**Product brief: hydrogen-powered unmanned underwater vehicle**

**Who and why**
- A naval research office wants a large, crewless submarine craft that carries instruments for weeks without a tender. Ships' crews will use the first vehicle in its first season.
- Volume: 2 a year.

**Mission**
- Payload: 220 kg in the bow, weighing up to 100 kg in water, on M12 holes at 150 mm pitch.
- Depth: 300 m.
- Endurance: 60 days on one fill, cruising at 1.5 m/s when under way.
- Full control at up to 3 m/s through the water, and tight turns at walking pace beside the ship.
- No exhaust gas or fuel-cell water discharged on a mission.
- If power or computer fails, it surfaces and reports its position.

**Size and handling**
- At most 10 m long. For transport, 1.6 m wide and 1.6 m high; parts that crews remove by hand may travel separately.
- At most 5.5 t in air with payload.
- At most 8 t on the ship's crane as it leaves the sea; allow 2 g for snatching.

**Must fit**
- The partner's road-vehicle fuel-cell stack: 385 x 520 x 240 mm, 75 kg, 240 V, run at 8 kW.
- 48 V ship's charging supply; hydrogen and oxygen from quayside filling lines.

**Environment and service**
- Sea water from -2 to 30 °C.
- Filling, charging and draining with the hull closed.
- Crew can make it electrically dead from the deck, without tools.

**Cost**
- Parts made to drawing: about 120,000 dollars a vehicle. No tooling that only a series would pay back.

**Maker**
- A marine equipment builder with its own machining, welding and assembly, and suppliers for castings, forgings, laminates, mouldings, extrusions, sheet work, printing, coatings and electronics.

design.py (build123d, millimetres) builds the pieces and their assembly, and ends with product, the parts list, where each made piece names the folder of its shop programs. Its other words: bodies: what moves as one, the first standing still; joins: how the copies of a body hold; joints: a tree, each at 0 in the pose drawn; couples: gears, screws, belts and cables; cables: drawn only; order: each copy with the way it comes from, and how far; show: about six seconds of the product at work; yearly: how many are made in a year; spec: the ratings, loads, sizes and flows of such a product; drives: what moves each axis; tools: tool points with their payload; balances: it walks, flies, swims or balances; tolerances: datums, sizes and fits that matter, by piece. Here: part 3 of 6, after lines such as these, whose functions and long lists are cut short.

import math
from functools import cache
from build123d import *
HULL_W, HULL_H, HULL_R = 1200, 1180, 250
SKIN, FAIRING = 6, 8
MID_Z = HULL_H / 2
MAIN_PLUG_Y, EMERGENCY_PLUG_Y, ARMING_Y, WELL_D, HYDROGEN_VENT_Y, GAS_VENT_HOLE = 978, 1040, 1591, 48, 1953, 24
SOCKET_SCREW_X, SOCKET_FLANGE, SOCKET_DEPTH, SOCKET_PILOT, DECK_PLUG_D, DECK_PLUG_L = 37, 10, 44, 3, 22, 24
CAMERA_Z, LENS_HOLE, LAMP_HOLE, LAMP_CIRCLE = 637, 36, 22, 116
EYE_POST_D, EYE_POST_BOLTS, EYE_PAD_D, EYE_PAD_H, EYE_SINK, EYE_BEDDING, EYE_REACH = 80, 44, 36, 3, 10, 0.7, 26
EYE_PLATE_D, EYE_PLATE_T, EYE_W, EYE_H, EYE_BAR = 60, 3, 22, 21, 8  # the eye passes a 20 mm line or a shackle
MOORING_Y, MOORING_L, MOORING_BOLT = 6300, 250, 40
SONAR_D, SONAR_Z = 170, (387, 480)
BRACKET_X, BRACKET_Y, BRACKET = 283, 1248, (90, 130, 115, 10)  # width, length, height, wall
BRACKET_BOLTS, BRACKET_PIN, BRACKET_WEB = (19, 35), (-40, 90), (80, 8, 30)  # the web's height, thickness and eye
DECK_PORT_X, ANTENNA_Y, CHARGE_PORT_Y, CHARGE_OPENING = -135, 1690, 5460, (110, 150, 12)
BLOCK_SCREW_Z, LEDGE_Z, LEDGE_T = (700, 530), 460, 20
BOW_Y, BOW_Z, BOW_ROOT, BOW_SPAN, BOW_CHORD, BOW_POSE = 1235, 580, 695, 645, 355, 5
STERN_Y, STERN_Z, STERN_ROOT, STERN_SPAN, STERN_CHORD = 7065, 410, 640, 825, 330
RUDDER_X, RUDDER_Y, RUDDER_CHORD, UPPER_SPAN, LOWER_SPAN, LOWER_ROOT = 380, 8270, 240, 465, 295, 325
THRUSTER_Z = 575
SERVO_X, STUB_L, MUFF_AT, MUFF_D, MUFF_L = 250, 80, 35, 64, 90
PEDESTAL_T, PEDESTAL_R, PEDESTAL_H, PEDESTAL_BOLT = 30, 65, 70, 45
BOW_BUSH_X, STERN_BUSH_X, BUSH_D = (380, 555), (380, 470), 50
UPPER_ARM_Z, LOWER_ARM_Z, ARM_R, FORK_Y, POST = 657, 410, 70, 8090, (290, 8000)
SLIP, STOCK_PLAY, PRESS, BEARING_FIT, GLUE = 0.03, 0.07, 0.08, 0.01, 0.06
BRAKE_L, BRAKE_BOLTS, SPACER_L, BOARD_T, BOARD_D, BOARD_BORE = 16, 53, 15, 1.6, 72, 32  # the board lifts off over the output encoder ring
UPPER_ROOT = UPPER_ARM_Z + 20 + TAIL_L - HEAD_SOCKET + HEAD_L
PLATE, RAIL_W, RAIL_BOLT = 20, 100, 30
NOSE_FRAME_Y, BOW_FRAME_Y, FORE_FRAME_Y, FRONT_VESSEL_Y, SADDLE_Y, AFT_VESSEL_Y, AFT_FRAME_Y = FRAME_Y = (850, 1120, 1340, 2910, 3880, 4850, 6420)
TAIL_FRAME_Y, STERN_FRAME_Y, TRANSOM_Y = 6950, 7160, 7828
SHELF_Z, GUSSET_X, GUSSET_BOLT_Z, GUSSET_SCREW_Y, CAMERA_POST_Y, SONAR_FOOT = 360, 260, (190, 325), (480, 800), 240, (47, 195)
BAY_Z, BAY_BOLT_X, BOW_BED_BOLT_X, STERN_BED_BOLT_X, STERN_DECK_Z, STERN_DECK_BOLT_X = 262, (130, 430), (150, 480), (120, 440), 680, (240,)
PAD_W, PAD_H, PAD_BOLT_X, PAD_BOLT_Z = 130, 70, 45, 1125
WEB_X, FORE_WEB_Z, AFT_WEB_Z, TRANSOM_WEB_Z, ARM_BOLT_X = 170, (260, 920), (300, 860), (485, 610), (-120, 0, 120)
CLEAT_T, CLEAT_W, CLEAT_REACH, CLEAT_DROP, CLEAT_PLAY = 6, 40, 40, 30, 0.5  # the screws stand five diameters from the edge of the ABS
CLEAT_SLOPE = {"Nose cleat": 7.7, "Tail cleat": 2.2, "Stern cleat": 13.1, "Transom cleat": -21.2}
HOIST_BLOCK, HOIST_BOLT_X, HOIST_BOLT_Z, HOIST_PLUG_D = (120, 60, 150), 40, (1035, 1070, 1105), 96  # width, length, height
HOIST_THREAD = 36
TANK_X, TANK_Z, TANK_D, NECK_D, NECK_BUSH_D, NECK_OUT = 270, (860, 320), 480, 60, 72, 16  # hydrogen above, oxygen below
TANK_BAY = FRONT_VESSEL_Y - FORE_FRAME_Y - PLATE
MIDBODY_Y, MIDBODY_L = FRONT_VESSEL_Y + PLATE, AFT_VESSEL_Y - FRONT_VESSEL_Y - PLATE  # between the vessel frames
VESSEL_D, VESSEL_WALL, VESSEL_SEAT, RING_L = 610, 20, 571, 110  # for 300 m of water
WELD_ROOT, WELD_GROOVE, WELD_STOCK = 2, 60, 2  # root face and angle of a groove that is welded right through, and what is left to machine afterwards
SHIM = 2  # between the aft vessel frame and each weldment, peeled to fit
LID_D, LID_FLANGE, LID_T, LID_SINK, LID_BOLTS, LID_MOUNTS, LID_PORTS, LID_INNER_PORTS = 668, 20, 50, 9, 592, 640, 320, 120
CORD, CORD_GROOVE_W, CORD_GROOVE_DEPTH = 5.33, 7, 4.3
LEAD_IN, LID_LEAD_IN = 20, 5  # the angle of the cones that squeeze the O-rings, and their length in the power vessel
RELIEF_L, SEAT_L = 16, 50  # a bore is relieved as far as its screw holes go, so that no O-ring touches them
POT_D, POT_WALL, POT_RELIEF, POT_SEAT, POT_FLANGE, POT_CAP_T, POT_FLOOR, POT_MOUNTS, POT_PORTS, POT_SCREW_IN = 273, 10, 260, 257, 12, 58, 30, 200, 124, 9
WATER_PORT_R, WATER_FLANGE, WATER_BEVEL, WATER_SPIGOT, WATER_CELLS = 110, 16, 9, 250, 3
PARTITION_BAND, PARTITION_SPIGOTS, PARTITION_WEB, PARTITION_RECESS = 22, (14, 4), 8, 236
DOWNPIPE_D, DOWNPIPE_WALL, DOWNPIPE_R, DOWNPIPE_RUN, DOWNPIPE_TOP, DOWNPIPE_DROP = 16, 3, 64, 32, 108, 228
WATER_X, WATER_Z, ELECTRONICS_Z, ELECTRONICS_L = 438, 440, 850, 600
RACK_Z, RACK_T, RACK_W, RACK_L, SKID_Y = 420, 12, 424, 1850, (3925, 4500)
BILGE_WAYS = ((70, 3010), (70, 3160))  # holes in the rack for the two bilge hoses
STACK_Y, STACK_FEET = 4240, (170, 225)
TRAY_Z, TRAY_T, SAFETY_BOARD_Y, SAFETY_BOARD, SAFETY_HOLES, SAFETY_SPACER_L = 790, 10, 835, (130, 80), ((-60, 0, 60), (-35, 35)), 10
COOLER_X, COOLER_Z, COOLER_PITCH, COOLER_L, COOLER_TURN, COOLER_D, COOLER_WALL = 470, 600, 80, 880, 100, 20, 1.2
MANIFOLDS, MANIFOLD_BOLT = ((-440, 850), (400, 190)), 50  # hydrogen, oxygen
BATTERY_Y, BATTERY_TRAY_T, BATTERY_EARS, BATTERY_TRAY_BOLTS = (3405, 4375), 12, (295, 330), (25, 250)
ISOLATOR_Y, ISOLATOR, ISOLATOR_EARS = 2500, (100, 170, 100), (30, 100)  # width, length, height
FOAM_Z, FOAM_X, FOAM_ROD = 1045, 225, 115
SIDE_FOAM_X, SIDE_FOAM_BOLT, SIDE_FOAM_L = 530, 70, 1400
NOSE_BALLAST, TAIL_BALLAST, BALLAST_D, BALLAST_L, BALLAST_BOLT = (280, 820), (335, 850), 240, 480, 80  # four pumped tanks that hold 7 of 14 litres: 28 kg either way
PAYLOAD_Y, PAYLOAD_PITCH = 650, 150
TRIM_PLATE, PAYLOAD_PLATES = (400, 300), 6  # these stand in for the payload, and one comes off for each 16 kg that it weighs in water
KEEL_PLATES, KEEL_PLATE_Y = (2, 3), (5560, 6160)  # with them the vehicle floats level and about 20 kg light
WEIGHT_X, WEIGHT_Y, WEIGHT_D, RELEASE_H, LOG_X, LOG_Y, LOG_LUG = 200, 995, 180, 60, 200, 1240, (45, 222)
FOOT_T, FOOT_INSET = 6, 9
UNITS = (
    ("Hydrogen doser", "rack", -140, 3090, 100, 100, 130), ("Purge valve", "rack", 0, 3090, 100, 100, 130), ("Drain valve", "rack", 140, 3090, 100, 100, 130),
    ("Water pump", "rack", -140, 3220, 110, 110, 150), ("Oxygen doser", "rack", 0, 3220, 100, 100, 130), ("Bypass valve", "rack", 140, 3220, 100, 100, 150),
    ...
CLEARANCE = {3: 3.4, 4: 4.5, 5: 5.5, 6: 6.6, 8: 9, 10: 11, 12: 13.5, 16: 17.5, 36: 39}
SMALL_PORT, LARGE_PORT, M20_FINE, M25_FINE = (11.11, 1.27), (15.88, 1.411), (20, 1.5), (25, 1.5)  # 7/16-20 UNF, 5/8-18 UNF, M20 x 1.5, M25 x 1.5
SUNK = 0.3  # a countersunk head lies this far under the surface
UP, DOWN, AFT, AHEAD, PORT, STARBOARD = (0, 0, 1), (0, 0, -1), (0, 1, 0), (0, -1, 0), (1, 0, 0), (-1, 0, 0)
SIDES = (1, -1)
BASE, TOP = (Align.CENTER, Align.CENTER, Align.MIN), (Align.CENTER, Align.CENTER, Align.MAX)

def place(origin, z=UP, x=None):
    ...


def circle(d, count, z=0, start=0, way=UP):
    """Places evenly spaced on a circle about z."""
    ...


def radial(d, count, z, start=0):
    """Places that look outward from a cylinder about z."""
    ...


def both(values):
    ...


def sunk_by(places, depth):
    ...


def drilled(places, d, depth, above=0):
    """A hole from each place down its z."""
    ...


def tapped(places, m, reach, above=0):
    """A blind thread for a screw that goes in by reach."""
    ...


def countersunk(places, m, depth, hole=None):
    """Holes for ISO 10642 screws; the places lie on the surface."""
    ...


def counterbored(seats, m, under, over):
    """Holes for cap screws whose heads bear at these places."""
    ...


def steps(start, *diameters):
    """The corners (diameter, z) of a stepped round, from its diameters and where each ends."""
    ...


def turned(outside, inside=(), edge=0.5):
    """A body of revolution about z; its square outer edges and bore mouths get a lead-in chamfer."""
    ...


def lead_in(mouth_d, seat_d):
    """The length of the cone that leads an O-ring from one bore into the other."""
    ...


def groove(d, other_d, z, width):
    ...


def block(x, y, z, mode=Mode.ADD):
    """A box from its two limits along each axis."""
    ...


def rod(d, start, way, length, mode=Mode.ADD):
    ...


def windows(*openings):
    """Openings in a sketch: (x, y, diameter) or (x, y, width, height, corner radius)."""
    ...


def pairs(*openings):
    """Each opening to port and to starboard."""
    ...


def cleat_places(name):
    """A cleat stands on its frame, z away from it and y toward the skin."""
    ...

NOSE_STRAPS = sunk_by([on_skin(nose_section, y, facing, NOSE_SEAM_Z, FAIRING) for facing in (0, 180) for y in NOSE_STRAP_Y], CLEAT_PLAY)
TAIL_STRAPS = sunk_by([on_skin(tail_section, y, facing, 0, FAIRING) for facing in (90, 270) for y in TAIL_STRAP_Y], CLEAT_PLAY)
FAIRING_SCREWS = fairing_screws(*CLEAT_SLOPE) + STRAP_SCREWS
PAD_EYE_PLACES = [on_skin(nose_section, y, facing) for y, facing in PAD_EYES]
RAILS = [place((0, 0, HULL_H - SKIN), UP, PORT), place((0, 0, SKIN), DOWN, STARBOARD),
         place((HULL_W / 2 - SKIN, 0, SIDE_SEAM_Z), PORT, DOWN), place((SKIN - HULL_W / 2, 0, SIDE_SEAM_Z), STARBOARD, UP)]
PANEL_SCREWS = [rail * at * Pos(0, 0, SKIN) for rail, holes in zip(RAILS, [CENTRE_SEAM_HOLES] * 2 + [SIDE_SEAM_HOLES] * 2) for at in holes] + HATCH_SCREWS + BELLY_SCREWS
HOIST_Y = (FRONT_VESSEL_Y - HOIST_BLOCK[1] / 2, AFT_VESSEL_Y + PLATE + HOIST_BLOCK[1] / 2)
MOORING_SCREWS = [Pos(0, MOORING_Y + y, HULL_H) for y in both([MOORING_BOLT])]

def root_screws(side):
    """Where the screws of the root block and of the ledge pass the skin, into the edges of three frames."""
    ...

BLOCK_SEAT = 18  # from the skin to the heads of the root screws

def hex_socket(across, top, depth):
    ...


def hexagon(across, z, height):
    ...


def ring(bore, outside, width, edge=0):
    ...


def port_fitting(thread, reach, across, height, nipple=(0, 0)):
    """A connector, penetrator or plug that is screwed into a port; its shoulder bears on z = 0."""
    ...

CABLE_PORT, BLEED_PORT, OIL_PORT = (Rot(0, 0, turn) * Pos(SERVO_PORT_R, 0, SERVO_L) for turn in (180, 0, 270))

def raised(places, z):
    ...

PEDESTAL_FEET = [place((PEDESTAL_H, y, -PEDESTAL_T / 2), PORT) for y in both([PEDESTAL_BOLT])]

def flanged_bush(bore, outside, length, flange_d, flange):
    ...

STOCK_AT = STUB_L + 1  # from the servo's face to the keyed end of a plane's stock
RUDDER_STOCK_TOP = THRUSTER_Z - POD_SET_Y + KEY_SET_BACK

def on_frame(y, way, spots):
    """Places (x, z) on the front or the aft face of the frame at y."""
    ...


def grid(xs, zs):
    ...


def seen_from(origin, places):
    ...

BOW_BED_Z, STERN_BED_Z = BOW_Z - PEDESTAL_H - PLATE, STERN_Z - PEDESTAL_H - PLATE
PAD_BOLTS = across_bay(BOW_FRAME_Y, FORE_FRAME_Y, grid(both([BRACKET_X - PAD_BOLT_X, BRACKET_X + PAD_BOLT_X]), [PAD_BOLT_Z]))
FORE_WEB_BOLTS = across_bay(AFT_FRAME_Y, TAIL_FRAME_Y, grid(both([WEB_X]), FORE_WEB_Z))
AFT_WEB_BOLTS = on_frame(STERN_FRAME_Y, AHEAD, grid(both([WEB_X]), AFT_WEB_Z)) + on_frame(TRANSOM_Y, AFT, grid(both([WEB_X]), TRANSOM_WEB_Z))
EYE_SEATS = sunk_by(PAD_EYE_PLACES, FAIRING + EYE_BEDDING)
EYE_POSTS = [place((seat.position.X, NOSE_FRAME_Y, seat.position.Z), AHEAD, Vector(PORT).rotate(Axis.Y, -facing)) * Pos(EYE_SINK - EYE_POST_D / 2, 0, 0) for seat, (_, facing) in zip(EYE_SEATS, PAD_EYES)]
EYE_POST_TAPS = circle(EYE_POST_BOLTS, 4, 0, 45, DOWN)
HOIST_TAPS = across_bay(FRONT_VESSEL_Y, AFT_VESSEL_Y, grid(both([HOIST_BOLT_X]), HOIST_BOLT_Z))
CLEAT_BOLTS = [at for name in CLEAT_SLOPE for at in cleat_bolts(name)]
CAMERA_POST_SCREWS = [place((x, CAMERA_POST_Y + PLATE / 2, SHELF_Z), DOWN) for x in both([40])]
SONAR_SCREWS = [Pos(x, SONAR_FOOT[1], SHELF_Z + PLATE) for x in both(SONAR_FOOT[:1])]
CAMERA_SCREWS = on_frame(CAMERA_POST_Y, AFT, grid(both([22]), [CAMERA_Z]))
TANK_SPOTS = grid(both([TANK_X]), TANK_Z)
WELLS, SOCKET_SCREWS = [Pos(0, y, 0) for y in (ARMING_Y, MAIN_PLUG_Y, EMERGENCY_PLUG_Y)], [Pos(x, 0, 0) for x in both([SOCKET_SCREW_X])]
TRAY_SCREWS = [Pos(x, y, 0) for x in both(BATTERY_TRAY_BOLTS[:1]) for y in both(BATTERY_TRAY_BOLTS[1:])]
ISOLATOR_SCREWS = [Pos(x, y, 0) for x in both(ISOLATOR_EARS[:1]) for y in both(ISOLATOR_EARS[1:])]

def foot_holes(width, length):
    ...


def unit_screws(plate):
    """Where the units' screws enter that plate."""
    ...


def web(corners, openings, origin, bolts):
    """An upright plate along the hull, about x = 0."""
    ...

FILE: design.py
def make_fore_web():
    length, low, high = TAIL_FRAME_Y - AFT_FRAME_Y - PLATE, FORE_WEB_Z[0] - 40, FORE_WEB_Z[1] + 40
    with BuildPart() as part:
        web([(0, low), (length, low), (length, high), (0, high)], [(length / 2, z, length - 130, 270, 80) for z in (MID_Z - 165, MID_Z + 165)], Pos(WEB_X, AFT_FRAME_Y + PLATE, 0), FORE_WEB_BOLTS)
    return part.part


def make_aft_web():
    length = TRANSOM_Y - STERN_FRAME_Y - PLATE
    with BuildPart() as part:
        web([(0, AFT_WEB_Z[0] - 35), (length, TRANSOM_WEB_Z[0] - 35), (length, TRANSOM_WEB_Z[1] + 35), (0, AFT_WEB_Z[1] + 35)], [(185, 570, 270), (450, 555, 170)],
            Pos(WEB_X, STERN_FRAME_Y + PLATE, 0), AFT_WEB_BOLTS)
    return part.part


def make_camera_post():
    origin = Pos(0, CAMERA_POST_Y, 0)
    with BuildPart() as part:
        with BuildSketch(Plane.XZ) as outline:
            Polygon((-60, SHELF_Z + PLATE), (60, SHELF_Z + PLATE), (42, CAMERA_Z + 40), (-42, CAMERA_Z + 40), align=None)
            fillet([v for v in outline.vertices() if v.Y > CAMERA_Z], 25)
            windows((0, CAMERA_Z, 22), (0, SHELF_Z + 110, 50))
        extrude(amount=PLATE, dir=AFT)
        drilled(seen_from(origin, CAMERA_SCREWS), CLEARANCE[8], PLATE)
        tapped(sunk_by(seen_from(origin, CAMERA_POST_SCREWS), PLATE), 10, 20)
    return part.part


PAD_PLACES = [Pos(x, BOW_FRAME_Y + PLATE, HULL_H - SKIN) for x in both([BRACKET_X])]
BRACKET_SCREWS = [Pos(x + dx, BRACKET_Y + dy, HULL_H - SKIN + BRACKET[3]) for x in both([BRACKET_X]) for dx in both(BRACKET_BOLTS[:1]) for dy in both(BRACKET_BOLTS[1:])]


def make_lifting_pad():
    with BuildPart() as part:
        block(both([PAD_W / 2]), (0, FORE_FRAME_Y - BOW_FRAME_Y - PLATE), (-PAD_H, 0))
        tapped(sunk_by([at for at in seen_from(PAD_PLACES[0], PAD_BOLTS) if abs(at.position.X) < PAD_W], PLATE), 12, 20)
        tapped(sunk_by(seen_from(PAD_PLACES[0], BRACKET_SCREWS[:4]), BRACKET[3]), 16, 30)
    return part.part


HOIST_BLOCKS = [place((0, y, HULL_H - SKIN - PLATE), UP, x) for y, x in zip(HOIST_Y, (STARBOARD, PORT))]


def make_hoist_block():
    """Its M36 socket takes a 10 t swivel hoist ring through the deck rail; the two stand 1 m ahead of and behind the centre of mass. At 2 g the forward one takes 8.1 t from a sling with 3.2 m legs.
    y points away from its frame."""
    width, length, height = HOIST_BLOCK
    with BuildPart() as part:
        Box(width, length, height, align=TOP)
        tapped([Location()], HOIST_THREAD, 2 * HOIST_THREAD)
        drilled(seen_from(HOIST_BLOCKS[0], sunk_by(HOIST_TAPS[:6], -length)), CLEARANCE[16], length)
    return part.part


def eye_seat(k):
    return seen_from(EYE_POSTS[k], EYE_SEATS)[k]


def eye_post(k):
    """It stands ahead of the nose frame and takes a pad eye's load off the skin; its end is cut to the skin's slope, round a pad."""
    with BuildPart() as part:
        Cylinder(EYE_POST_D / 2, round(eye_seat(k).position.Z) + 30, align=BASE)
        with Locations(eye_seat(k) * Pos(0, 0, -EYE_PAD_H)):
            Cylinder(2 * EYE_POST_D, EYE_POST_D, align=BASE, mode=Mode.SUBTRACT)
            Cylinder(EYE_PAD_D / 2, EYE_PAD_H, align=BASE)
        tapped([eye_seat(k)], 16, EYE_REACH)
        tapped(EYE_POST_TAPS, 10, 20)
    return part.part


def make_crown_post():
    return eye_post(0)


def make_shoulder_post():
    return eye_post(1)


TRIM_HOLES = [Pos(x, 0, PLATE) for x in both([PAYLOAD_PITCH])]


def make_trim_plate():
    with BuildPart() as part:
        with BuildSketch():
            RectangleRounded(*TRIM_PLATE, 20)
            windows((0, 0, 110, 32, 15))  # a hand hole
        extrude(amount=PLATE)
        drilled(TRIM_HOLES, CLEARANCE[12], PLATE)
    return part.part


DECK_DEVICE_SCREWS = [place((DECK_PORT_X, y, -RACK_T), DOWN) for y in both([35])]


def make_deck_plate():
    """It hangs under the deck rail and holds the antenna or the charging port."""
    with BuildPart() as part:
        with BuildSketch() as outline:
            with Locations((DECK_PORT_X / 2 - 10, 0)):
                RectangleRounded(100 - DECK_PORT_X, 110, 25)
            windows((DECK_PORT_X, 0, 30), *[(0, y, CLEARANCE[8]) for y in both([35])])
        extrude(amount=-RACK_T)
        drilled(DECK_DEVICE_SCREWS, CLEARANCE[8], RACK_T)
    return part.part


BATTERY_SCREWS = [Pos(x, y, 0) for x in both(BATTERY_EARS[:1]) for y in both(BATTERY_EARS[1:])]


def make_battery_tray():
    with BuildPart() as part:
        with BuildSketch():
            RectangleRounded(640, 860, 30)
            windows(*[(x, y, 150, 300, 50) for x, y in grid(both([160]), both([190]))])
        extrude(amount=BATTERY_TRAY_T)
        countersunk(raised(TRAY_SCREWS, BATTERY_TRAY_T), 8, BATTERY_TRAY_T)
        drilled(raised(BATTERY_SCREWS, BATTERY_TRAY_T), 8, BATTERY_TRAY_T)
    return part.part


def make_drop_weight():
    with BuildPart() as part:
        Cylinder(WEIGHT_D / 2, BAY_Z - RELEASE_H - 2, align=BASE)
    return part.part


def make_neck_bush():
    return flanged_bush(NECK_D + 0.3, NECK_BUSH_D + PRESS, PLATE, 84, 4)


# ================================================================ Pressure vessels; a lid's outer face lies on z = 0 and z points inward
LID_SCREWS, LID_MOUNT_PLACES = circle(LID_BOLTS, 8, way=DOWN), circle(LID_MOUNTS, 8, 0, 22.5, DOWN)
LID_INNER_PLACES = circle(LID_INNER_PORTS, 2, way=DOWN)
LID_PORT_PLACES = circle(LID_PORTS, 8, 0, 22.5, DOWN) + LID_INNER_PLACES
LID_GROOVE_Z, POT_GROOVE_Z = (LID_FLANGE + 8, LID_FLANGE + 19), (POT_FLANGE + 23, POT_FLANGE + 34)
VESSEL_BORE, POT_BORE, VESSEL_L = VESSEL_D - 2 * VESSEL_WALL, POT_D - 2 * POT_WALL, MIDBODY_L + 2 * PLATE + SHIM
ROOT_D = VESSEL_SEAT + 2 * WELD_ROOT
WELD_BEVEL = round((VESSEL_D - ROOT_D) / 2 * math.tan(math.radians(WELD_GROOVE)), 1)
WATER_L = MIDBODY_L - SHIM
WATER_TUBE_L = (WATER_L - 2 * WATER_FLANGE - (WATER_CELLS - 1) * PARTITION_BAND) / WATER_CELLS
PARTITION_END = PARTITION_BAND + PARTITION_SPIGOTS[1]
VESSEL_MOUTH = round(VESSEL_SEAT + 2 * LID_LEAD_IN * math.tan(math.radians(LEAD_IN)), 1)
POT_MOUTH = [*steps(0, (POT_RELIEF, RELIEF_L)), *steps(RELIEF_L + lead_in(POT_RELIEF, POT_SEAT), (POT_SEAT, SEAT_L)), (POT_BORE, SEAT_L + 2)]  # the bore at each end of the electronics tube
UPPER_PORT, LOWER_PORT = WATER_PORTS = [place((0, y, 0), DOWN) for y in both([WATER_PORT_R])]
RACK_ANGLE, TRAY_ANGLE = (60, 10, 240), (40, 8, 120)  # leg, wall, length
RACK_ANGLE_SCREWS = [Pos(x, MID_Z - RACK_Z + RACK_T + 38, LID_T) for x in both([80])]
TRAY_ANGLE_SCREWS = [Pos(x, ELECTRONICS_Z - TRAY_Z - 26, POT_FLOOR) for x in both([42])]
POT_SCREWS = radial(POT_D, 4, POT_FLANGE + POT_SCREW_IN)
CONNECTOR_PLACES = [Rot(0, 0, 180 + 45 * k) * place((POT_PORTS / 2, 0, 0), DOWN) for k in range(5)]


def lid():
    """It lies outside its vessel frame, so that it comes off with the frames and the vessel in place."""
    turned(steps(0, (LID_D, LID_FLANGE), (VESSEL_SEAT - 0.3, LID_T)), edge=0)
    for z in LID_GROOVE_Z:
        groove(VESSEL_SEAT - 2 * CORD_GROOVE_DEPTH, VESSEL_D - 30, z, CORD_GROOVE_W)
    with BuildSketch(Plane.XZ) as lead_in:
        Polygon((VESSEL_SEAT / 2 - 1.15, LID_T), (VESSEL_SEAT / 2, LID_T - 1.15), (VESSEL_SEAT / 2, LID_T), align=None)
    revolve(lead_in.sketch, Axis.Z, mode=Mode.SUBTRACT)
    counterbored(sunk_by(LID_SCREWS, LID_SINK), 8, LID_FLANGE - LID_SINK, LID_SINK)
    drilled(LID_MOUNT_PLACES, CLEARANCE[10], LID_FLANGE)


def make_front_lid():
    with BuildPart() as part:
        lid()
        drilled(LID_PORT_PLACES, M25_FINE[0], LID_T)
        tapped(RACK_ANGLE_SCREWS, 8, 15)
    return part.part


def make_aft_lid():
    with BuildPart() as part:
        lid()
        drilled([place((0, 0, 0), DOWN)], LARGE_PORT[0], LID_T)
        drilled(LID_INNER_PLACES[:1], M25_FINE[0], LID_T)
    return part.part


def make_vessel_tube():
    """Wide enough for a car's stack; it is used as drawn, between its two machined rings."""
    return ring(VESSEL_BORE, VESSEL_D, VESSEL_L - 2 * RING_L)


def make_vessel_ring():
    """It is butt-welded to the tube and lies in the frame's window; the lid's face, lead-in, seat and threads are cut after welding."""
    with BuildPart() as part:
        turned([*steps(0, (VESSEL_D, RING_L - WELD_BEVEL)), (ROOT_D, RING_L)], [(VESSEL_MOUTH, 0), *steps(LID_LEAD_IN, (VESSEL_SEAT, RING_L))], 0)
        tapped(LID_SCREWS, 8, 14)
    return part.part


def make_water_tube():
    """One cell of a water tank. The three cells fill in turn, so only one has a free surface; the port tank fills from aft and the starboard one from ahead, which keeps the trim."""
    return ring(POT_BORE, POT_D, WATER_TUBE_L)


def water_cap_blank(stock):
    with BuildPart() as part:
        turned([*steps(-stock, (POT_D, WATER_FLANGE - WATER_BEVEL)), (POT_D - 2 * WATER_BEVEL, WATER_FLANGE), *steps(WATER_FLANGE, (WATER_SPIGOT, POT_FLOOR))], edge=1)
    return part.part


def make_water_cap():
    """It is welded into its tube, then faced and tapped. At the first cell the upper port fills the tank and the lower one drains it; at the last the upper port lets the air out."""
    with BuildPart() as part:
        add(water_cap_blank(WELD_STOCK))
        drilled([Location()], POT_D + 2, WELD_STOCK)
        tapped(circle(POT_MOUNTS, 4, 0, 45, DOWN), 10, 18)
        drilled(WATER_PORTS, LARGE_PORT[0], POT_FLOOR)
    return part.part


def make_water_bulkhead():
    """It is welded between two cells, and is tight but for the downpipe at its top; z points the way the tank fills."""
    root, start = POT_D - 2 * WATER_BEVEL, -PARTITION_SPIGOTS[0]
    with BuildPart() as part:
        turned([*steps(start, (WATER_SPIGOT, 0)), (root, 0), *steps(WATER_BEVEL, (POT_D, PARTITION_BAND - WATER_BEVEL)), (root, PARTITION_BAND), *steps(PARTITION_BAND, (WATER_SPIGOT, PARTITION_END))],
               steps(start, (PARTITION_RECESS, PARTITION_END - PARTITION_WEB), (0, PARTITION_END)), 1)
        drilled([Pos(0, DOWNPIPE_TOP, PARTITION_END)], DOWNPIPE_D + 0.2, PARTITION_WEB)
    return part.part


def make_downpipe():
    """From the top of one cell to the floor of the next: a full cell overflows through it, and the drain sucks the cells empty the same way back."""
    run, r = DOWNPIPE_RUN, DOWNPIPE_R
    with BuildPart() as part:
        with BuildSketch():
            Circle(DOWNPIPE_D / 2)
            Circle(DOWNPIPE_D / 2 - DOWNPIPE_WALL, mode=Mode.SUBTRACT)
        with BuildLine(Plane.YZ) as path:
            Line((0, 0), (0, run))
            JernArc((0, run), (0, 1), r, 90)
            Line((-r, run + r), (-DOWNPIPE_DROP, run + r))
        sweep(path=path.wire())
    return part.part

def make_electronics_tube():
    with BuildPart() as part:
        turned(steps(0, (POT_D, ELECTRONICS_L)), [*POT_MOUTH, *[(d, ELECTRONICS_L - z) for d, z in POT_MOUTH[::-1]]], 0.5)
        countersunk(radial(POT_D, 4, POT_SCREW_IN) + radial(POT_D, 4, ELECTRONICS_L - POT_SCREW_IN), 6, POT_WALL)
    return part.part


def pot_cap():
    turned(steps(0, (POT_D, POT_FLANGE), (POT_RELIEF - 0.2, POT_FLANGE + RELIEF_L - 1), (POT_SEAT - 0.2, POT_CAP_T)), steps(0, (0, POT_FLOOR), (220, POT_CAP_T)), 0.5)
    for z in POT_GROOVE_Z:
        groove(POT_SEAT - 2 * CORD_GROOVE_DEPTH, POT_SEAT, z, CORD_GROOVE_W)
    tapped(sunk_by(POT_SCREWS, (POT_D - POT_RELIEF) / 2), 6, 14)


def make_tank_cap():
    with BuildPart() as part:
        pot_cap()
        drilled([place((0, 0, 0), DOWN)], LARGE_PORT[0], POT_FLOOR)
    return part.part


def make_connector_cap():
    with BuildPart() as part:
        pot_cap()
        tapped(circle(POT_MOUNTS, 4, 0, 45, DOWN), 10, 15)
        drilled(CONNECTOR_PLACES, M25_FINE[0], POT_FLOOR)
        tapped(TRAY_ANGLE_SCREWS, 8, 12)
    return part.part


def angle(leg, wall, length, wall_holes, seat_holes):
    """One leg stands on y = 0, the other lies on z = 0."""
    with BuildPart() as part:
        block(both([length / 2]), (0, leg), (0, wall))
        block(both([length / 2]), (0, wall), (0, leg))
        drilled([place((x, wall, wall_holes[1]), AFT) for x in both(wall_holes[:1])], CLEARANCE[8], wall)
        drilled([Pos(x, seat_holes[1], wall) for x in both(seat_holes[:1])], 8, wall)
    return part.part


def make_rack_angle():
    return angle(*RACK_ANGLE, (80, 38), (50, 38))


def make_tray_angle():
    return angle(*TRAY_ANGLE, (42, 26), (20, 26))


RACK_Y = FRONT_VESSEL_Y - LID_FLANGE + LID_T
RACK_PLACE, TRAY_PLACE = Pos(0, RACK_Y, RACK_Z), Pos(0, BOW_FRAME_Y - POT_FLOOR, TRAY_Z)
RACK_SCREWS = [Pos(x, y, RACK_Z) for x, y in grid(both([50]), [RACK_Y + 38]) + grid(both([60]), SKID_Y)]
STACK_SCREWS = [Pos(x, STACK_Y + y, RACK_Z) for x, y in grid(both(STACK_FEET[:1]), both(STACK_FEET[1:]))]
TRAY_FIXINGS = [place((x, BOW_FRAME_Y - POT_FLOOR - 26, TRAY_Z - TRAY_T), DOWN) for x in both([20])]
SAFETY_POSTS = [Pos(x, SAFETY_BOARD_Y + y, TRAY_Z) for x, y in grid(*SAFETY_HOLES)]


def make_rack():
    with BuildPart() as part:
        block(both([RACK_W / 2]), (0, RACK_L), (-RACK_T, 0))
        drilled(seen_from(RACK_PLACE, RACK_SCREWS), CLEARANCE[8], RACK_T)
        drilled(seen_from(RACK_PLACE, unit_screws("rack")), 6, RACK_T)
        drilled(seen_from(RACK_PLACE, STACK_SCREWS), 8, RACK_T)
        rod(240, (0, STACK_Y - RACK_Y, 0), DOWN, RACK_T, Mode.SUBTRACT)
        drilled([Pos(x, y - RACK_Y, 0) for x, y in BILGE_WAYS], 16, RACK_T)
    return part.part


def make_rack_skid():
    """The rack slides along the tube on two of them; the origin is on the vessel's axis."""
    top = RACK_Z - RACK_T - MID_Z
    with BuildPart() as part:
        with BuildSketch(Plane.XZ):
            Circle(VESSEL_BORE / 2 - 0.3)
            windows((0, -VESSEL_BORE / 2, 50))  # for bilge water and the aft bilge hose
            with Locations((0, top)):
                Rectangle(380, 200, align=(Align.CENTER, Align.MAX), mode=Mode.INTERSECT)
        extrude(amount=PLATE / 2, both=True)
        tapped([Pos(x, 0, top) for x in both([60])], 8, 18)
    return part.part


def make_electronics_tray():
    with BuildPart() as part:
        with BuildSketch():
            half = [(70, 0), (70, -34), (100, -50), (100, -520)]
            Polygon(*half[::-1], *[(-x, y) for x, y in half], align=None)
        extrude(amount=TRAY_T, dir=DOWN)
        drilled(seen_from(TRAY_PLACE, TRAY_FIXINGS), CLEARANCE[8], TRAY_T)
        drilled(seen_from(TRAY_PLACE, unit_screws("tray")), 6, TRAY_T)
        drilled(seen_from(TRAY_PLACE, SAFETY_POSTS), 3, TRAY_T)
    return part.part


def make_safety_board():
    with BuildPart() as part:
        with BuildSketch():
            Rectangle(*SAFETY_BOARD)
            windows(*[(x, y, 3.2) for x, y in grid(*SAFETY_HOLES)])
        extrude(amount=BOARD_T)
    return part.part


def make_sea_cooler():
    """Four runs of tube in the flooded hull; it starts at the origin and runs along y."""
    r = COOLER_PITCH / 2
    with BuildPart() as part:
        with BuildSketch(Plane.XZ):
            Circle(COOLER_D / 2)
            Circle(COOLER_D / 2 - COOLER_WALL, mode=Mode.SUBTRACT)
        with BuildLine(Plane.YZ) as path:
            ends = [(0, COOLER_L), (COOLER_L, COOLER_TURN), (COOLER_TURN, COOLER_L), (COOLER_L, 0)]
            for k, (a, b) in enumerate(ends):
                z = k * COOLER_PITCH
                Line((a, z), (b, z))
                if k < 3:
                    ThreePointArc((b, z), (b + math.copysign(r, b - a), z + r), (b, z + 2 * r))
        sweep(path=path.wire())
    return part.part


NIPPLE_L = 14
IN, OUT, PLUG, SPARE = (0, -24), (0, 24), (24, 0), (-24, 0)  # ports on a unit's top
BOX_PORTS, END_PORTS = grid(range(-90, 91, 30), (-35, 0, 35)), grid(both([50]), [0])
CONVERTER_PORTS, CONTROLLER_PORTS = grid((-100, -55, -10, 40, 90), [-40]) + grid((-40, 40), [70]), grid((-28, 0, 28), range(-98, 99, 28))
DRAIN_PORTS, SWITCH_PORTS = (IN, OUT, PLUG, SPARE, *pairs((24, -24))), grid((-30, 0, 30), [0])
COMPUTER_PORTS = [*END_PORTS, *grid(both([17]), [0])]
COMPENSATOR_PORTS = [(0, -40), (40, -15), (40, 15), (-20, 40), (-20, 15)]  # the junction box, then a hose to each servo; spare ones are capped
RELIEF_H, RELIEF_PORT_L = 40, 18
LOOP_RELIEF = Pos(*PLUG, next(unit[6] for unit in UNITS if unit[0] == "Loop sensor") - NIPPLE_L)


def foot(name, ports=(IN, OUT, PLUG)):
    """A unit's foot and the nipples on its top; gives the height of its body."""
    width, length, height = next(unit[4:] for unit in UNITS if unit[0] == name)
    with BuildSketch() as outline:
        RectangleRounded(width, length, 6)
        windows(*[(at.position.X, at.position.Y, CLEARANCE[6]) for at in foot_holes(width, length)])
    extrude(outline.sketch, amount=FOOT_T)
    with Locations(*[(x, y, height) for x, y in ports]):
        Cylinder(7, NIPPLE_L + 1, align=TOP)
    return height - NIPPLE_L


def case(width, length, bottom, top, corner=8):
    with BuildSketch(Plane.XY.offset(bottom)) as outline:
        RectangleRounded(width, length, corner)
    extrude(outline.sketch, amount=top - bottom)


def pump(name, d, ports=(IN, OUT, PLUG, SPARE)):
    """A canned motor under its pump head."""
    with BuildPart() as part:
        top = foot(name, ports)
        turned(steps(FOOT_T, (d, top - 56), (d - 24, top - 44), (d + 12, top)), edge=3)
    return part.part


def valve(name, ports=(IN, OUT, PLUG)):
    """A solenoid's coil under its valve block."""
    with BuildPart() as part:
        top = foot(name, ports)
        rod(48, (0, 0, FOOT_T), UP, top - 40)
        case(70, 70, top - 44, top, 4)
    return part.part


def box_unit(name, ports, fins=0):
    width, length = next(unit[4:6] for unit in UNITS if unit[0] == name)
    with BuildPart() as part:
        top = foot(name, ports)
        case(width - 36, length - 6, FOOT_T, top - 6)
        case(width - 32, length - 2, top - 6, top)
        if fins:
            with Locations(*[(x, 0, (top + FOOT_T) / 2) for x in both([width / 2 - 18])]):
                with GridLocations(0, (length - 50) / (fins - 1), 1, fins):
                    Box(16, 6, top - 30, mode=Mode.SUBTRACT)
    return part.part


def can(name, d, ports, edge=4):
    with BuildPart() as part:
        top = foot(name, ports)
        turned(steps(FOOT_T, (d, top)), edge=edge)
    return part.part


def make_separator():
    with BuildPart() as part:
        top = foot("Separator", (IN, OUT, PLUG, SPARE))
        turned([(44, FOOT_T), (80, 50), (80, top - 24), (90, top - 24), (90, top)], edge=2)
    return part.part


def make_loop_sensor():
    """The cathode air passes through its head on the way from the blower to the stack; the loop's relief valve is screwed into that head."""
    with BuildPart() as part:
        top = foot("Loop sensor", (IN, OUT, SPARE))
        case(56, 60, FOOT_T, top - 50)
        case(70, 70, top - 50, top, 4)
        drilled([LOOP_RELIEF], SMALL_PORT[0], RELIEF_PORT_L)
    return part.part


def make_air_blower():
    with BuildPart() as part:
        top = foot("Air blower", (IN, OUT, PLUG, SPARE))
        rod(84, (0, 0, FOOT_T), UP, top - 60)
        turned(steps(top - 62, (134, top)), edge=16)
    return part.part


def make_combustor():
    """A platinum monolith in the air loop; the small fan under it bleeds the vessel's own gas through it too. Its thermocouple stands in the middle."""
    with BuildPart() as part:
        top = foot("Combustor", (IN, OUT, PLUG, SPARE, (0, 0)))
        case(80, 80, FOOT_T, 40)
        rod(26, (-40, 0, 23), PORT, 80, Mode.SUBTRACT)
        turned([(70, 40), (100, 60), (100, top - 14), (76, top)], edge=0)
    return part.part


def make_accumulator():
    with BuildPart() as part:
        top = foot("Accumulator", (IN, OUT))
        turned([(60, FOOT_T), (120, 45), (120, top - 35), (76, top)], edge=0)
    return part.part


def make_humidity_wheel():
    with BuildPart() as part:
        top = foot("Humidity wheel", (*pairs((70, -24), (50, 24)), (0, 0)))
        rod(190, (0, -55, FOOT_T + 96), AFT, 110)
        case(120, 100, FOOT_T, 50)
        case(180, 90, top - 50, top)
    return part.part


STACK_PORTS = {"hydrogen in": (-150, 150), "anode out": (-150, 50), "air in": (-70, 190), "air out": (70, 190), "coolant in": (150, 50), "coolant out": (150, 150)}
STACK_THERMISTORS = [(x, -225, 232) for x in (100, 125)]  # in the coolant's inlet and outlet


def make_stack():
    """A pack of cells between two end plates, drawn together by four bars."""
    with BuildPart() as part:
        Box(360, 440, 200, align=BASE)
        with Locations(*[(0, y, 100) for y in range(-200, 201, 40)]):
            Box(366, 4, 206)
        for side in SIDES:
            block(both([190]), (side * 205, side * 245), (-6, 216))
            block(both([192]), (side * 195, side * 255), (-6, 6))
        for x, z in grid(both([184]), (30, 170)):
            block((x - 5, x + 5), both([210]), (z - 12, z + 12))
        for x, z in STACK_PORTS.values():
            rod(20, (x, -245, z), AHEAD, 18)
        for x in both([40]):
            rod(20, (x, 225, 216), UP, 16)
        for top in STACK_THERMISTORS:
            rod(12, top, DOWN, 16)
        counterbored([Pos(x, y, 6) for x, y in grid(both(STACK_FEET[:1]), both(STACK_FEET[1:]))], 8, 12, 220)
    return part.part


def make_gas_tank():
    """A wound tank with a boss at each end; it is held by the neck at z = 0 and slides at the other."""
    with BuildPart() as part:
        with BuildSketch(Plane.XZ) as section:
            with BuildLine():
                r, start, end = TANK_D / 2, 60, TANK_BAY - 60
                Polyline((45, start), (45, 0), (NECK_D / 2, 0), (NECK_D / 2, -PLATE - NECK_OUT), (15, -PLATE - NECK_OUT), (15, -10), (0, -10),
                         (0, TANK_BAY + PLATE), (NECK_D / 2, TANK_BAY + PLATE), (NECK_D / 2, TANK_BAY - 10), (45, TANK_BAY - 10), (45, end))
                Spline((45, start), (170, start + 45), (r, start + 160), tangents=((1, 0.1), (0, 1)))
                Line((r, start + 160), (r, end - 160))
                Spline((r, end - 160), (170, end - 45), (45, end), tangents=((0, 1), (-1, 0.1)))
            make_face()
        revolve(axis=Axis.Z)
    return part.part


def make_neck_nut():
    with BuildPart() as part:
        turned(steps(0, (80, 11)), steps(0, (NECK_D, 11)), 1)
        with PolarLocations(40, 4):
            Box(6, 7, 11, align=BASE, mode=Mode.SUBTRACT)
    return part.part


VALVE_L, VALVE_PORTS, VALVE_VENT = 84, ((-18, 0), (18, 0), (0, 18)), (9, -16)  # the vent line passes through a pair of ports, and the relief opens into it
MANIFOLD_PORTS, MANIFOLD_BACK_PORTS = ((-20, -14), (20, -14), (0, 16), (-24, 16)), ((10, 0), (-10, 0), (0, 13))
MANIFOLD_RELIEF = place((0, -35, 40), AHEAD, PORT)  # on the regulator's low side; against the sea at 300 m it opens at 45 bar, so that side is 316 tube as far as its doser


def make_tank_valve():
    """It is slimmer than the neck, so that the tank goes through its frame and nut with the valve on."""
    with BuildPart() as part:
        rod(30, (0, 0, 0), DOWN, 22)
        hexagon(46, 0, 16)
        turned(steps(16, (54, VALVE_L - NIPPLE_L)), edge=3)
        for x, y in (*VALVE_PORTS, *pairs(VALVE_VENT)):
            rod(12, (x, y, VALVE_L - NIPPLE_L), UP, NIPPLE_L)
    return part.part


def make_manifold():
    """A regulator, shut-off valve, gauge and the fill line's check valve on one block."""
    with BuildPart() as part:
        case(2 * MANIFOLD_BOLT + 24, 70, 0, 10)
        case(76, 70, 10, 70, 4)
        rod(44, (0, 35, 40), AFT, 30)
        for x, y in MANIFOLD_PORTS:
            rod(12, (x, y, 70), UP, NIPPLE_L)
        for x, y in MANIFOLD_BACK_PORTS:
            rod(12, (x, y, 0), DOWN, PLATE + NIPPLE_L)
        drilled([Pos(x, 0, 10) for x in both([MANIFOLD_BOLT])], CLEARANCE[8], 10)
        drilled([MANIFOLD_RELIEF], LARGE_PORT[0], RELIEF_PORT_L)
    return part.part


def make_cooler_union():
    with BuildPart() as part:
        hexagon(32, 0, 10)
        rod(30, (0, 0, 10), UP, 20)
        rod(M20_FINE[0], (0, 0, 0), DOWN, PLATE)
        rod(14, (0, 0, -PLATE), DOWN, NIPPLE_L)
        rod(COOLER_D, (0, 0, 10), UP, 20, Mode.SUBTRACT)
        rod(10, (0, 0, 10), DOWN, 50, Mode.SUBTRACT)
    return part.part


BATTERY_PORTS, BATTERY_PORT_Z = {(side, pole): side * x for side in SIDES for pole, x in (("plus", 130), ("minus", 180))}, 125  # two pairs at each end
BATTERY_ENABLE_X = -222


def make_battery():
    with BuildPart() as part:
        case(540, 820, 0, 176, 20)
        case(552, 832, 176, 190, 26)
        for y in both(BATTERY_EARS[1:]):
            block(both([BATTERY_EARS[0] + 18]), (y - 30, y + 30), (0, 8))
        drilled(raised(BATTERY_SCREWS, 8), CLEARANCE[8], 8)
        for x, end in grid(BATTERY_PORTS.values(), SIDES):
            rod(30, (x, end * 410, BATTERY_PORT_Z), (0, end, 0), 24)
        for end in SIDES:
            rod(16, (BATTERY_ENABLE_X, end * 410, BATTERY_PORT_Z), (0, end, 0), 24)
    return part.part


ISOLATOR_PORTS = {(end, pole): (x, ISOLATOR[1] / 2 + NIPPLE_L, z) for end, z in (("battery", 40), ("plant", 75)) for pole, x in (("plus", 12), ("minus", -12))}


def make_plant_isolator():
    """It stands on the keel rail, outside the power vessel, and parts both poles of the plant from the batteries."""
    width, length, height = ISOLATOR
    with BuildPart() as part:
        case(width, 2 * ISOLATOR_EARS[1] + 24, 0, 10)
        case(width, length, 10, height, 20)
        for gland in ISOLATOR_PORTS.values():
            rod(20, gland, AHEAD, NIPPLE_L)
        rod(14, (0, 0, height), UP, NIPPLE_L)
        drilled(raised(ISOLATOR_SCREWS, 10), CLEARANCE[8], 10)
    return part.part


def make_foam_block():
    length = SADDLE_Y - MIDBODY_Y - 1
    with BuildPart() as part:
        with BuildSketch():
            RectangleRounded(2 * FOAM_X - 4, 200, 12)
            windows(*[(x, 0, 12.4) for x in both([FOAM_ROD])])
        extrude(amount=length)
    return part.part


def make_fore_side_foam():
    """It fills the wedge between an upper and a lower tank, and stands on its frame by two inserts; x is outboard."""
    with BuildPart() as part:
        with BuildSketch():
            half = [(55, 130), (-30, 130), (-180, 22)]
            Polygon(*half, *[(x, -y) for x, y in half[::-1]], align=None)
        extrude(amount=SIDE_FOAM_L)
        drilled([place((0, y, 0), DOWN) for y in both([SIDE_FOAM_BOLT])], 10, 30)
        drilled([place((BOW_BED_BOLT_X[1] - SIDE_FOAM_X, y, 0), DOWN) for y in both([MID_Z - BOW_BED_Z - PLATE / 2])], 22, 12)  # room for a bolt's head
    return part.part


BALLAST_PORT = (0, BALLAST_D / 2 + NIPPLE_L, 60)


def make_ballast_tank():
    """A closed can of 220 x 440 inside, which stands on its frame by its base. Sea water is pumped in and out at its lowest point; 14 litres squeeze its air to 6 bar."""
    with BuildPart() as part:
        turned(steps(0, (BALLAST_D, BALLAST_L)), edge=10)
        rod(14, BALLAST_PORT, AHEAD, NIPPLE_L + 2)
        drilled([place((x, 0, 0), DOWN) for x in both([BALLAST_BOLT])], 10, 30)
    return part.part


def make_sonar():
    """The black puck at the nose, with its neck and foot."""
    floor, axis = SHELF_Z + PLATE, sum(SONAR_Z) / 2
    with BuildPart() as part:
        rod(SONAR_D, (0, 0, SONAR_Z[0]), UP, SONAR_Z[1] - SONAR_Z[0])
        fillet(part.edges().sort_by(Axis.Z)[0], 24)
        fillet(part.edges().sort_by(Axis.Z)[-1], 6)
        rod(64, (0, 60, axis), AFT, SONAR_FOOT[1] - 40)
        block(both([20]), (SONAR_FOOT[1] - 20, SONAR_FOOT[1] + 20), (floor, axis))
        block(both([SONAR_FOOT[0] + 12]), (SONAR_FOOT[1] - 20, SONAR_FOOT[1] + 20), (floor, floor + 10))
        drilled(raised(SONAR_SCREWS, 10), CLEARANCE[8], 10)
    return part.part


def make_camera():
    """A lens and three lamps, each behind its hole in the nose; the back lies on z = 0."""
    reach = CAMERA_POST_Y - 50
    with BuildPart() as part:
        turned(steps(0, (70, reach - 20), (150, reach), (44, reach + 22)), edge=2)
        with Locations(*circle(LAMP_CIRCLE, 3, reach)):
            Cylinder(13, 10, align=BASE)
        rod(14, (0, 0, 0), DOWN, PLATE + NIPPLE_L)
        drilled([place((0, y, 0), DOWN) for y in both([22])], 8, 14)
    return part.part


def make_doppler_log():
    """It looks down through the belly; the lug's back lies on y = 0."""
    out = LOG_Y - BOW_FRAME_Y - PLATE
    with BuildPart() as part:
        rod(160, (0, out, SKIN + 2), UP, 60)
        rod(130, (0, out, SKIN + 62), UP, 130)
        rod(14, (0, out, SKIN + 192), UP, NIPPLE_L)
        block(both([25]), (0, out), (140, 195))
        block(both([LOG_LUG[0] + 15]), (0, 10), (140, LOG_LUG[1] + 15))
        drilled([place((x, 10, LOG_LUG[1]), AFT) for x in both(LOG_LUG[:1])], CLEARANCE[8], 10)
    return part.part


def deck_device(d, height, recess=0):
    with BuildPart() as part:
        turned(steps(-RACK_T - 10, (16, 0), (d, height)), edge=2)
        if recess:
            drilled([Pos(0, 0, height)], recess, 10)
            rod(recess / 2, (0, 0, height - 10), UP, 10)
        drilled([place((0, y, 0), DOWN) for y in both([35])], 8, 16)
    return part.part


def make_release():
    with BuildPart() as part:
        turned(steps(-RELEASE_H, (120, 0), (14, PLATE + NIPPLE_L)), edge=2)
        drilled([Pos(0, y, 0) for y in both([40])], 8, 14)
    return part.part


def make_pad_eye():
    r, shoulder = (EYE_W + EYE_BAR) / 2, EYE_PLATE_T + EYE_H - EYE_W / 2
    with BuildPart() as part:
        turned([(16, -FAIRING - EYE_REACH), (16, 0), (EYE_PLATE_D, 0), (EYE_PLATE_D, 1.5), (EYE_PLATE_D - 6, EYE_PLATE_T)], edge=0)
        with BuildSketch(Plane.XY.offset(EYE_PLATE_T)):
            with Locations((r, 0)):
                Circle(EYE_BAR / 2)
        with BuildLine(Plane.XZ) as bow:
            Line((r, EYE_PLATE_T), (r, shoulder))
            ThreePointArc((r, shoulder), (0, shoulder + r), (-r, shoulder))
            Line((-r, shoulder), (-r, EYE_PLATE_T))
        sweep(path=bow.wire())
    return part.part


def make_deck_socket():
    """It is screwed under the deck rail and wired before the skin goes on, and is the floor of a well that finger and thumb reach into."""
    with BuildPart() as part:
        case(2 * SOCKET_SCREW_X + 18, WELL_D + 8, -SOCKET_FLANGE, 0)
        turned(steps(-SOCKET_DEPTH, (16, NIPPLE_L - SOCKET_DEPTH), (40, -1), (WELL_D - 0.3, SOCKET_PILOT)))
        drilled([Pos(0, 0, SOCKET_PILOT)], DECK_PLUG_D, DECK_PLUG_L)
        drilled(SOCKET_SCREWS, 6, SOCKET_FLANGE)
    return part.part


def deck_plug():
    """A shorting plug with no leads. It is pushed in and pulled by its tab, which ends flush with the deck and has a hole for a lanyard."""
    height = PLATE + SKIN - SOCKET_PILOT
    with BuildPart() as part:
        turned(steps(-DECK_PLUG_L, (DECK_PLUG_D, 0), (32, 2)))
        with BuildSketch(Plane.XZ):
            with Locations((0, height / 2)):
                RectangleRounded(28, height, 1.5)
            windows((0, height - 9, 9))
        extrude(amount=3, both=True)
    return part.part


def make_gas_vent():
    """It is screwed into its rail from inside; a non-return cap in its mouth keeps the sea out of the vent line."""
    with BuildPart() as part:
        add(port_fitting(LARGE_PORT[0], PLATE + SKIN - 1, 24, 20, (10, NIPPLE_L)))
        drilled([Pos(0, 0, -PLATE + 6)], 11, PLATE)
    return part.part


def make_hoist_plug():
    """It closes a hoist socket, flush with the deck."""
    with BuildPart() as part:
        turned(steps(-PLATE - 25, (HOIST_THREAD, 0), (HOIST_PLUG_D, SKIN)))
        hex_socket(12, SKIN, 12)
    return part.part


def make_mooring_cleat():
    """A horn along y on two legs; its foot lies on z = 0."""
    with BuildPart() as part:
        with BuildSketch():
            SlotOverall(2 * MOORING_BOLT + 40, 34, rotation=90)
        extrude(amount=8)
        with Locations(*[(0, y, 8) for y in both([MOORING_BOLT])]):
            Cylinder(13, 34, align=BASE)
        with BuildSketch(Plane.XY.offset(34)):
            SlotOverall(MOORING_L, 30, rotation=90)
        horn = extrude(amount=16)
        fillet(horn.faces().sort_by(Axis.Z)[-1].edges(), 5)
        counterbored([Pos(0, y, 24) for y in both([MOORING_BOLT])], 10, 24, 30)
    return part.part


def make_anode():
    with BuildPart() as part:
        turned([(100, 0), (90, 22)], steps(0, (CLEARANCE[8], 10), (26, 22)), 0)
    return part.part


# ================================================================ Where each copy stands
def foil_place(root, span, pose=0):
    return Pos(root) * Rot(pose, 0, 0) * place((0, 0, 0), span, Vector(AFT).cross(Vector(span)))


def each(frames, *places):
    return [frame_ * at for frame_ in frames for at in places or [Location()]]


def lift(z):
    return Pos(0, 0, z)


FLIP = Rot(180, 0, 0)
AXES = ("port bow plane", "starboard bow plane", "port stern plane", "starboard stern plane", "port rudder", "starboard rudder")
MOUNTS = ([place((side * SERVO_X, y, z), (-side, 0, 0), DOWN) for y, z in ((BOW_Y, BOW_Z), (STERN_Y, STERN_Z)) for side in SIDES]
          + [place((x, RUDDER_Y, UPPER_ARM_Z + PLATE), UP, AFT) for x in both([RUDDER_X])])
SERVOS = [mount * Rot(0, 0, turn) for mount, turn in zip(MOUNTS, (0, 180, 0, 180, 0, 0))]  # a starboard plane servo is turned over, so that two plugs don't face each other
OUTPUTS = [mount * Rot(0, 0, pose) for mount, pose in zip(MOUNTS, (-BOW_POSE, BOW_POSE, 0, 0, 0, 0))]
SERVO_PORTS = [place((at * CABLE_PORT).position, at.z_axis.direction, AHEAD) for at in SERVOS]
OIL_ELBOWS = [place((at * OIL_PORT).position, at.z_axis.direction, way) for at, way in zip(SERVOS, [UP] * 4 + [AHEAD] * 2)]
PODS = [place((x, RUDDER_Y, THRUSTER_Z), AFT, STARBOARD) for x in both([RUDDER_X])]
PLANES = ([foil_place((side * BOW_ROOT, BOW_Y, BOW_Z), (side, 0, 0), BOW_POSE) for side in SIDES] + [foil_place((side * STERN_ROOT, STERN_Y, STERN_Z), (side, 0, 0)) for side in SIDES]
          + [foil_place((x, RUDDER_Y, LOWER_ROOT), DOWN) for x in both([RUDDER_X])])
UPPER_RUDDERS = [foil_place((x, RUDDER_Y, UPPER_ROOT), UP) for x in both([RUDDER_X])]
STOCKS = each(OUTPUTS[:4], lift(-STOCK_AT) * FLIP) + [place((x, RUDDER_Y, RUDDER_STOCK_TOP), DOWN, AFT) for x in both([RUDDER_X])]
MUFFS = each(OUTPUTS[:4], lift(-MUFF_AT) * FLIP)
BUSH_PEDESTALS = [mount * lift(SERVO_X - x) for mount, bush_x in zip(MOUNTS, [BOW_BUSH_X] * 2 + [STERN_BUSH_X] * 2) for x in bush_x]
STOCK_BUSHES = [at * (lift(-PEDESTAL_T) * FLIP if k % 2 else Location()) for k, at in enumerate(BUSH_PEDESTALS)]
LIDS = [place((0, FRONT_VESSEL_Y - LID_FLANGE, MID_Z), AFT, PORT), place((0, AFT_VESSEL_Y + PLATE + SHIM + LID_FLANGE, MID_Z), AHEAD, STARBOARD)]
FIRST_CAPS = [place((WATER_X, MIDBODY_Y + WATER_L, WATER_Z), AHEAD, PORT), place((-WATER_X, MIDBODY_Y, WATER_Z), AFT, STARBOARD)]
LAST_CAP = lift(WATER_L) * Rot(0, 180, 0)
CELLS = [lift(WATER_FLANGE + n * (WATER_TUBE_L + PARTITION_BAND)) for n in range(WATER_CELLS)]
PARTITIONS = each(FIRST_CAPS, *raised(CELLS[:-1], WATER_TUBE_L))
DECK_SOCKETS = each(RAILS[:1], *sunk_by(WELLS, PLATE))
ISOLATOR_PLACE = Pos(0, ISOLATOR_Y, SKIN + PLATE)
POT_CAPS = [place((0, BOW_FRAME_Y - ELECTRONICS_L - 2 * POT_FLANGE, ELECTRONICS_Z), AFT, PORT), place((0, BOW_FRAME_Y, ELECTRONICS_Z), AHEAD, STARBOARD)]
PAYLOAD_STACK, KEEL_STACKS = Pos(0, PAYLOAD_Y, SHELF_Z + PLATE), [Pos(0, y, SKIN + PLATE) * Rot(0, 0, 90) for y in KEEL_PLATE_Y]
TRIM_STACKS = [(PAYLOAD_STACK, PAYLOAD_PLATES), *zip(KEEL_STACKS, KEEL_PLATES)]
TRIM_WASHERS = each([stack * lift((count - 1) * PLATE) for stack, count in TRIM_STACKS], *TRIM_HOLES)
TANKS = on_frame(FRONT_VESSEL_Y, AHEAD, TANK_SPOTS) + on_frame(AFT_VESSEL_Y, AFT, TANK_SPOTS)
BATTERY_TRAYS = [Pos(0, y, SKIN + PLATE) for y in BATTERY_Y]
DECK_PLATES = [Pos(0, y, HULL_H - SKIN - PLATE) for y in (ANTENNA_Y, CHARGE_PORT_Y)]
BRACKET_PINS = [place((side * (BRACKET_X - BRACKET[0] / 2), BRACKET_Y + BRACKET_PIN[0], HULL_H - SKIN + BRACKET_PIN[1]), (-side, 0, 0)) for side in SIDES]
PEDESTAL_SCREWS = [at * lift(PLATE) for k in range(4) for at in each([MOUNTS[k], *BUSH_PEDESTALS[2 * k:2 * k + 2]], *PEDESTAL_FEET)]
POST_SCREWS = [place((x, POST[1], z), way) for z, way in ((UPPER_ARM_Z + PLATE, UP), (LOWER_ARM_Z, DOWN)) for x in both(POST[:1])]
HERE = [Location()]
STACK_Z = RACK_Z + 24


def key_seat(d, z, sink):
    return place((sink - d / 2, 0, z), STARBOARD, UP)


PLACES = {
    **dict.fromkeys(("Upper nose", "Lower nose", "Port tail", "Starboard tail", "Bow cover", "Port hatch", "Starboard hatch", "Port deck", "Starboard deck",
                     "Port belly", "Starboard belly", "Port root block", "Starboard root block", "Sonar"), HERE),
    **{name: cleat_places(name) for name in CLEAT_SLOPE},
    "Skin screw": sunk_by(PANEL_SCREWS, SUNK), "Fairing screw": sunk_by(FAIRING_SCREWS, SUNK),
    "Cleat screw": sunk_by(CLEAT_BOLTS, -CLEAT_T), "Seam strap": NOSE_STRAPS + TAIL_STRAPS,
    "Ledge": [place((side * HULL_W / 2, 0, LEDGE_Z + LEDGE_T / 2), (0, 0, side), (side, 0, 0)) for side in SIDES],

    "Root screw": sunk_by(root_screws(1) + root_screws(-1), -BLOCK_SEAT),
    "Deck bracket": [Pos(x, BRACKET_Y, HULL_H - SKIN) for x in both([BRACKET_X])],
    "Bracket web": [Pos(x, BRACKET_Y, HULL_H - SKIN + BRACKET[3]) for x in both([BRACKET_X])],
    "Bracket screw": BRACKET_SCREWS,
    "Bracket pin": BRACKET_PINS,
    "Bracket nut": each(BRACKET_PINS, lift(-BRACKET[0]) * FLIP),
    "Pad eye": sunk_by(PAD_EYE_PLACES, -0.2),  # it and its post are bedded in filler on the curved skin, which leaves a gap here
    "Crown post": EYE_POSTS[:1], "Shoulder post": EYE_POSTS[1:],
    "Hoist block": HOIST_BLOCKS, "Hoist bolt": sunk_by(HOIST_TAPS, -HOIST_BLOCK[1]), "Hoist plug": each(HOIST_BLOCKS, lift(PLATE)),
    "Mooring cleat": [Pos(0, MOORING_Y, HULL_H)], "Mooring screw": sunk_by(MOORING_SCREWS, -24),

    "Bow plane": PLANES[:2], "Stern plane": PLANES[2:4], "Lower rudder": PLANES[4:], "Upper rudder": UPPER_RUDDERS,
    "Root fitting": PLANES[:4], "Rudder fitting": PLANES[4:], "Rudder head": UPPER_RUDDERS,
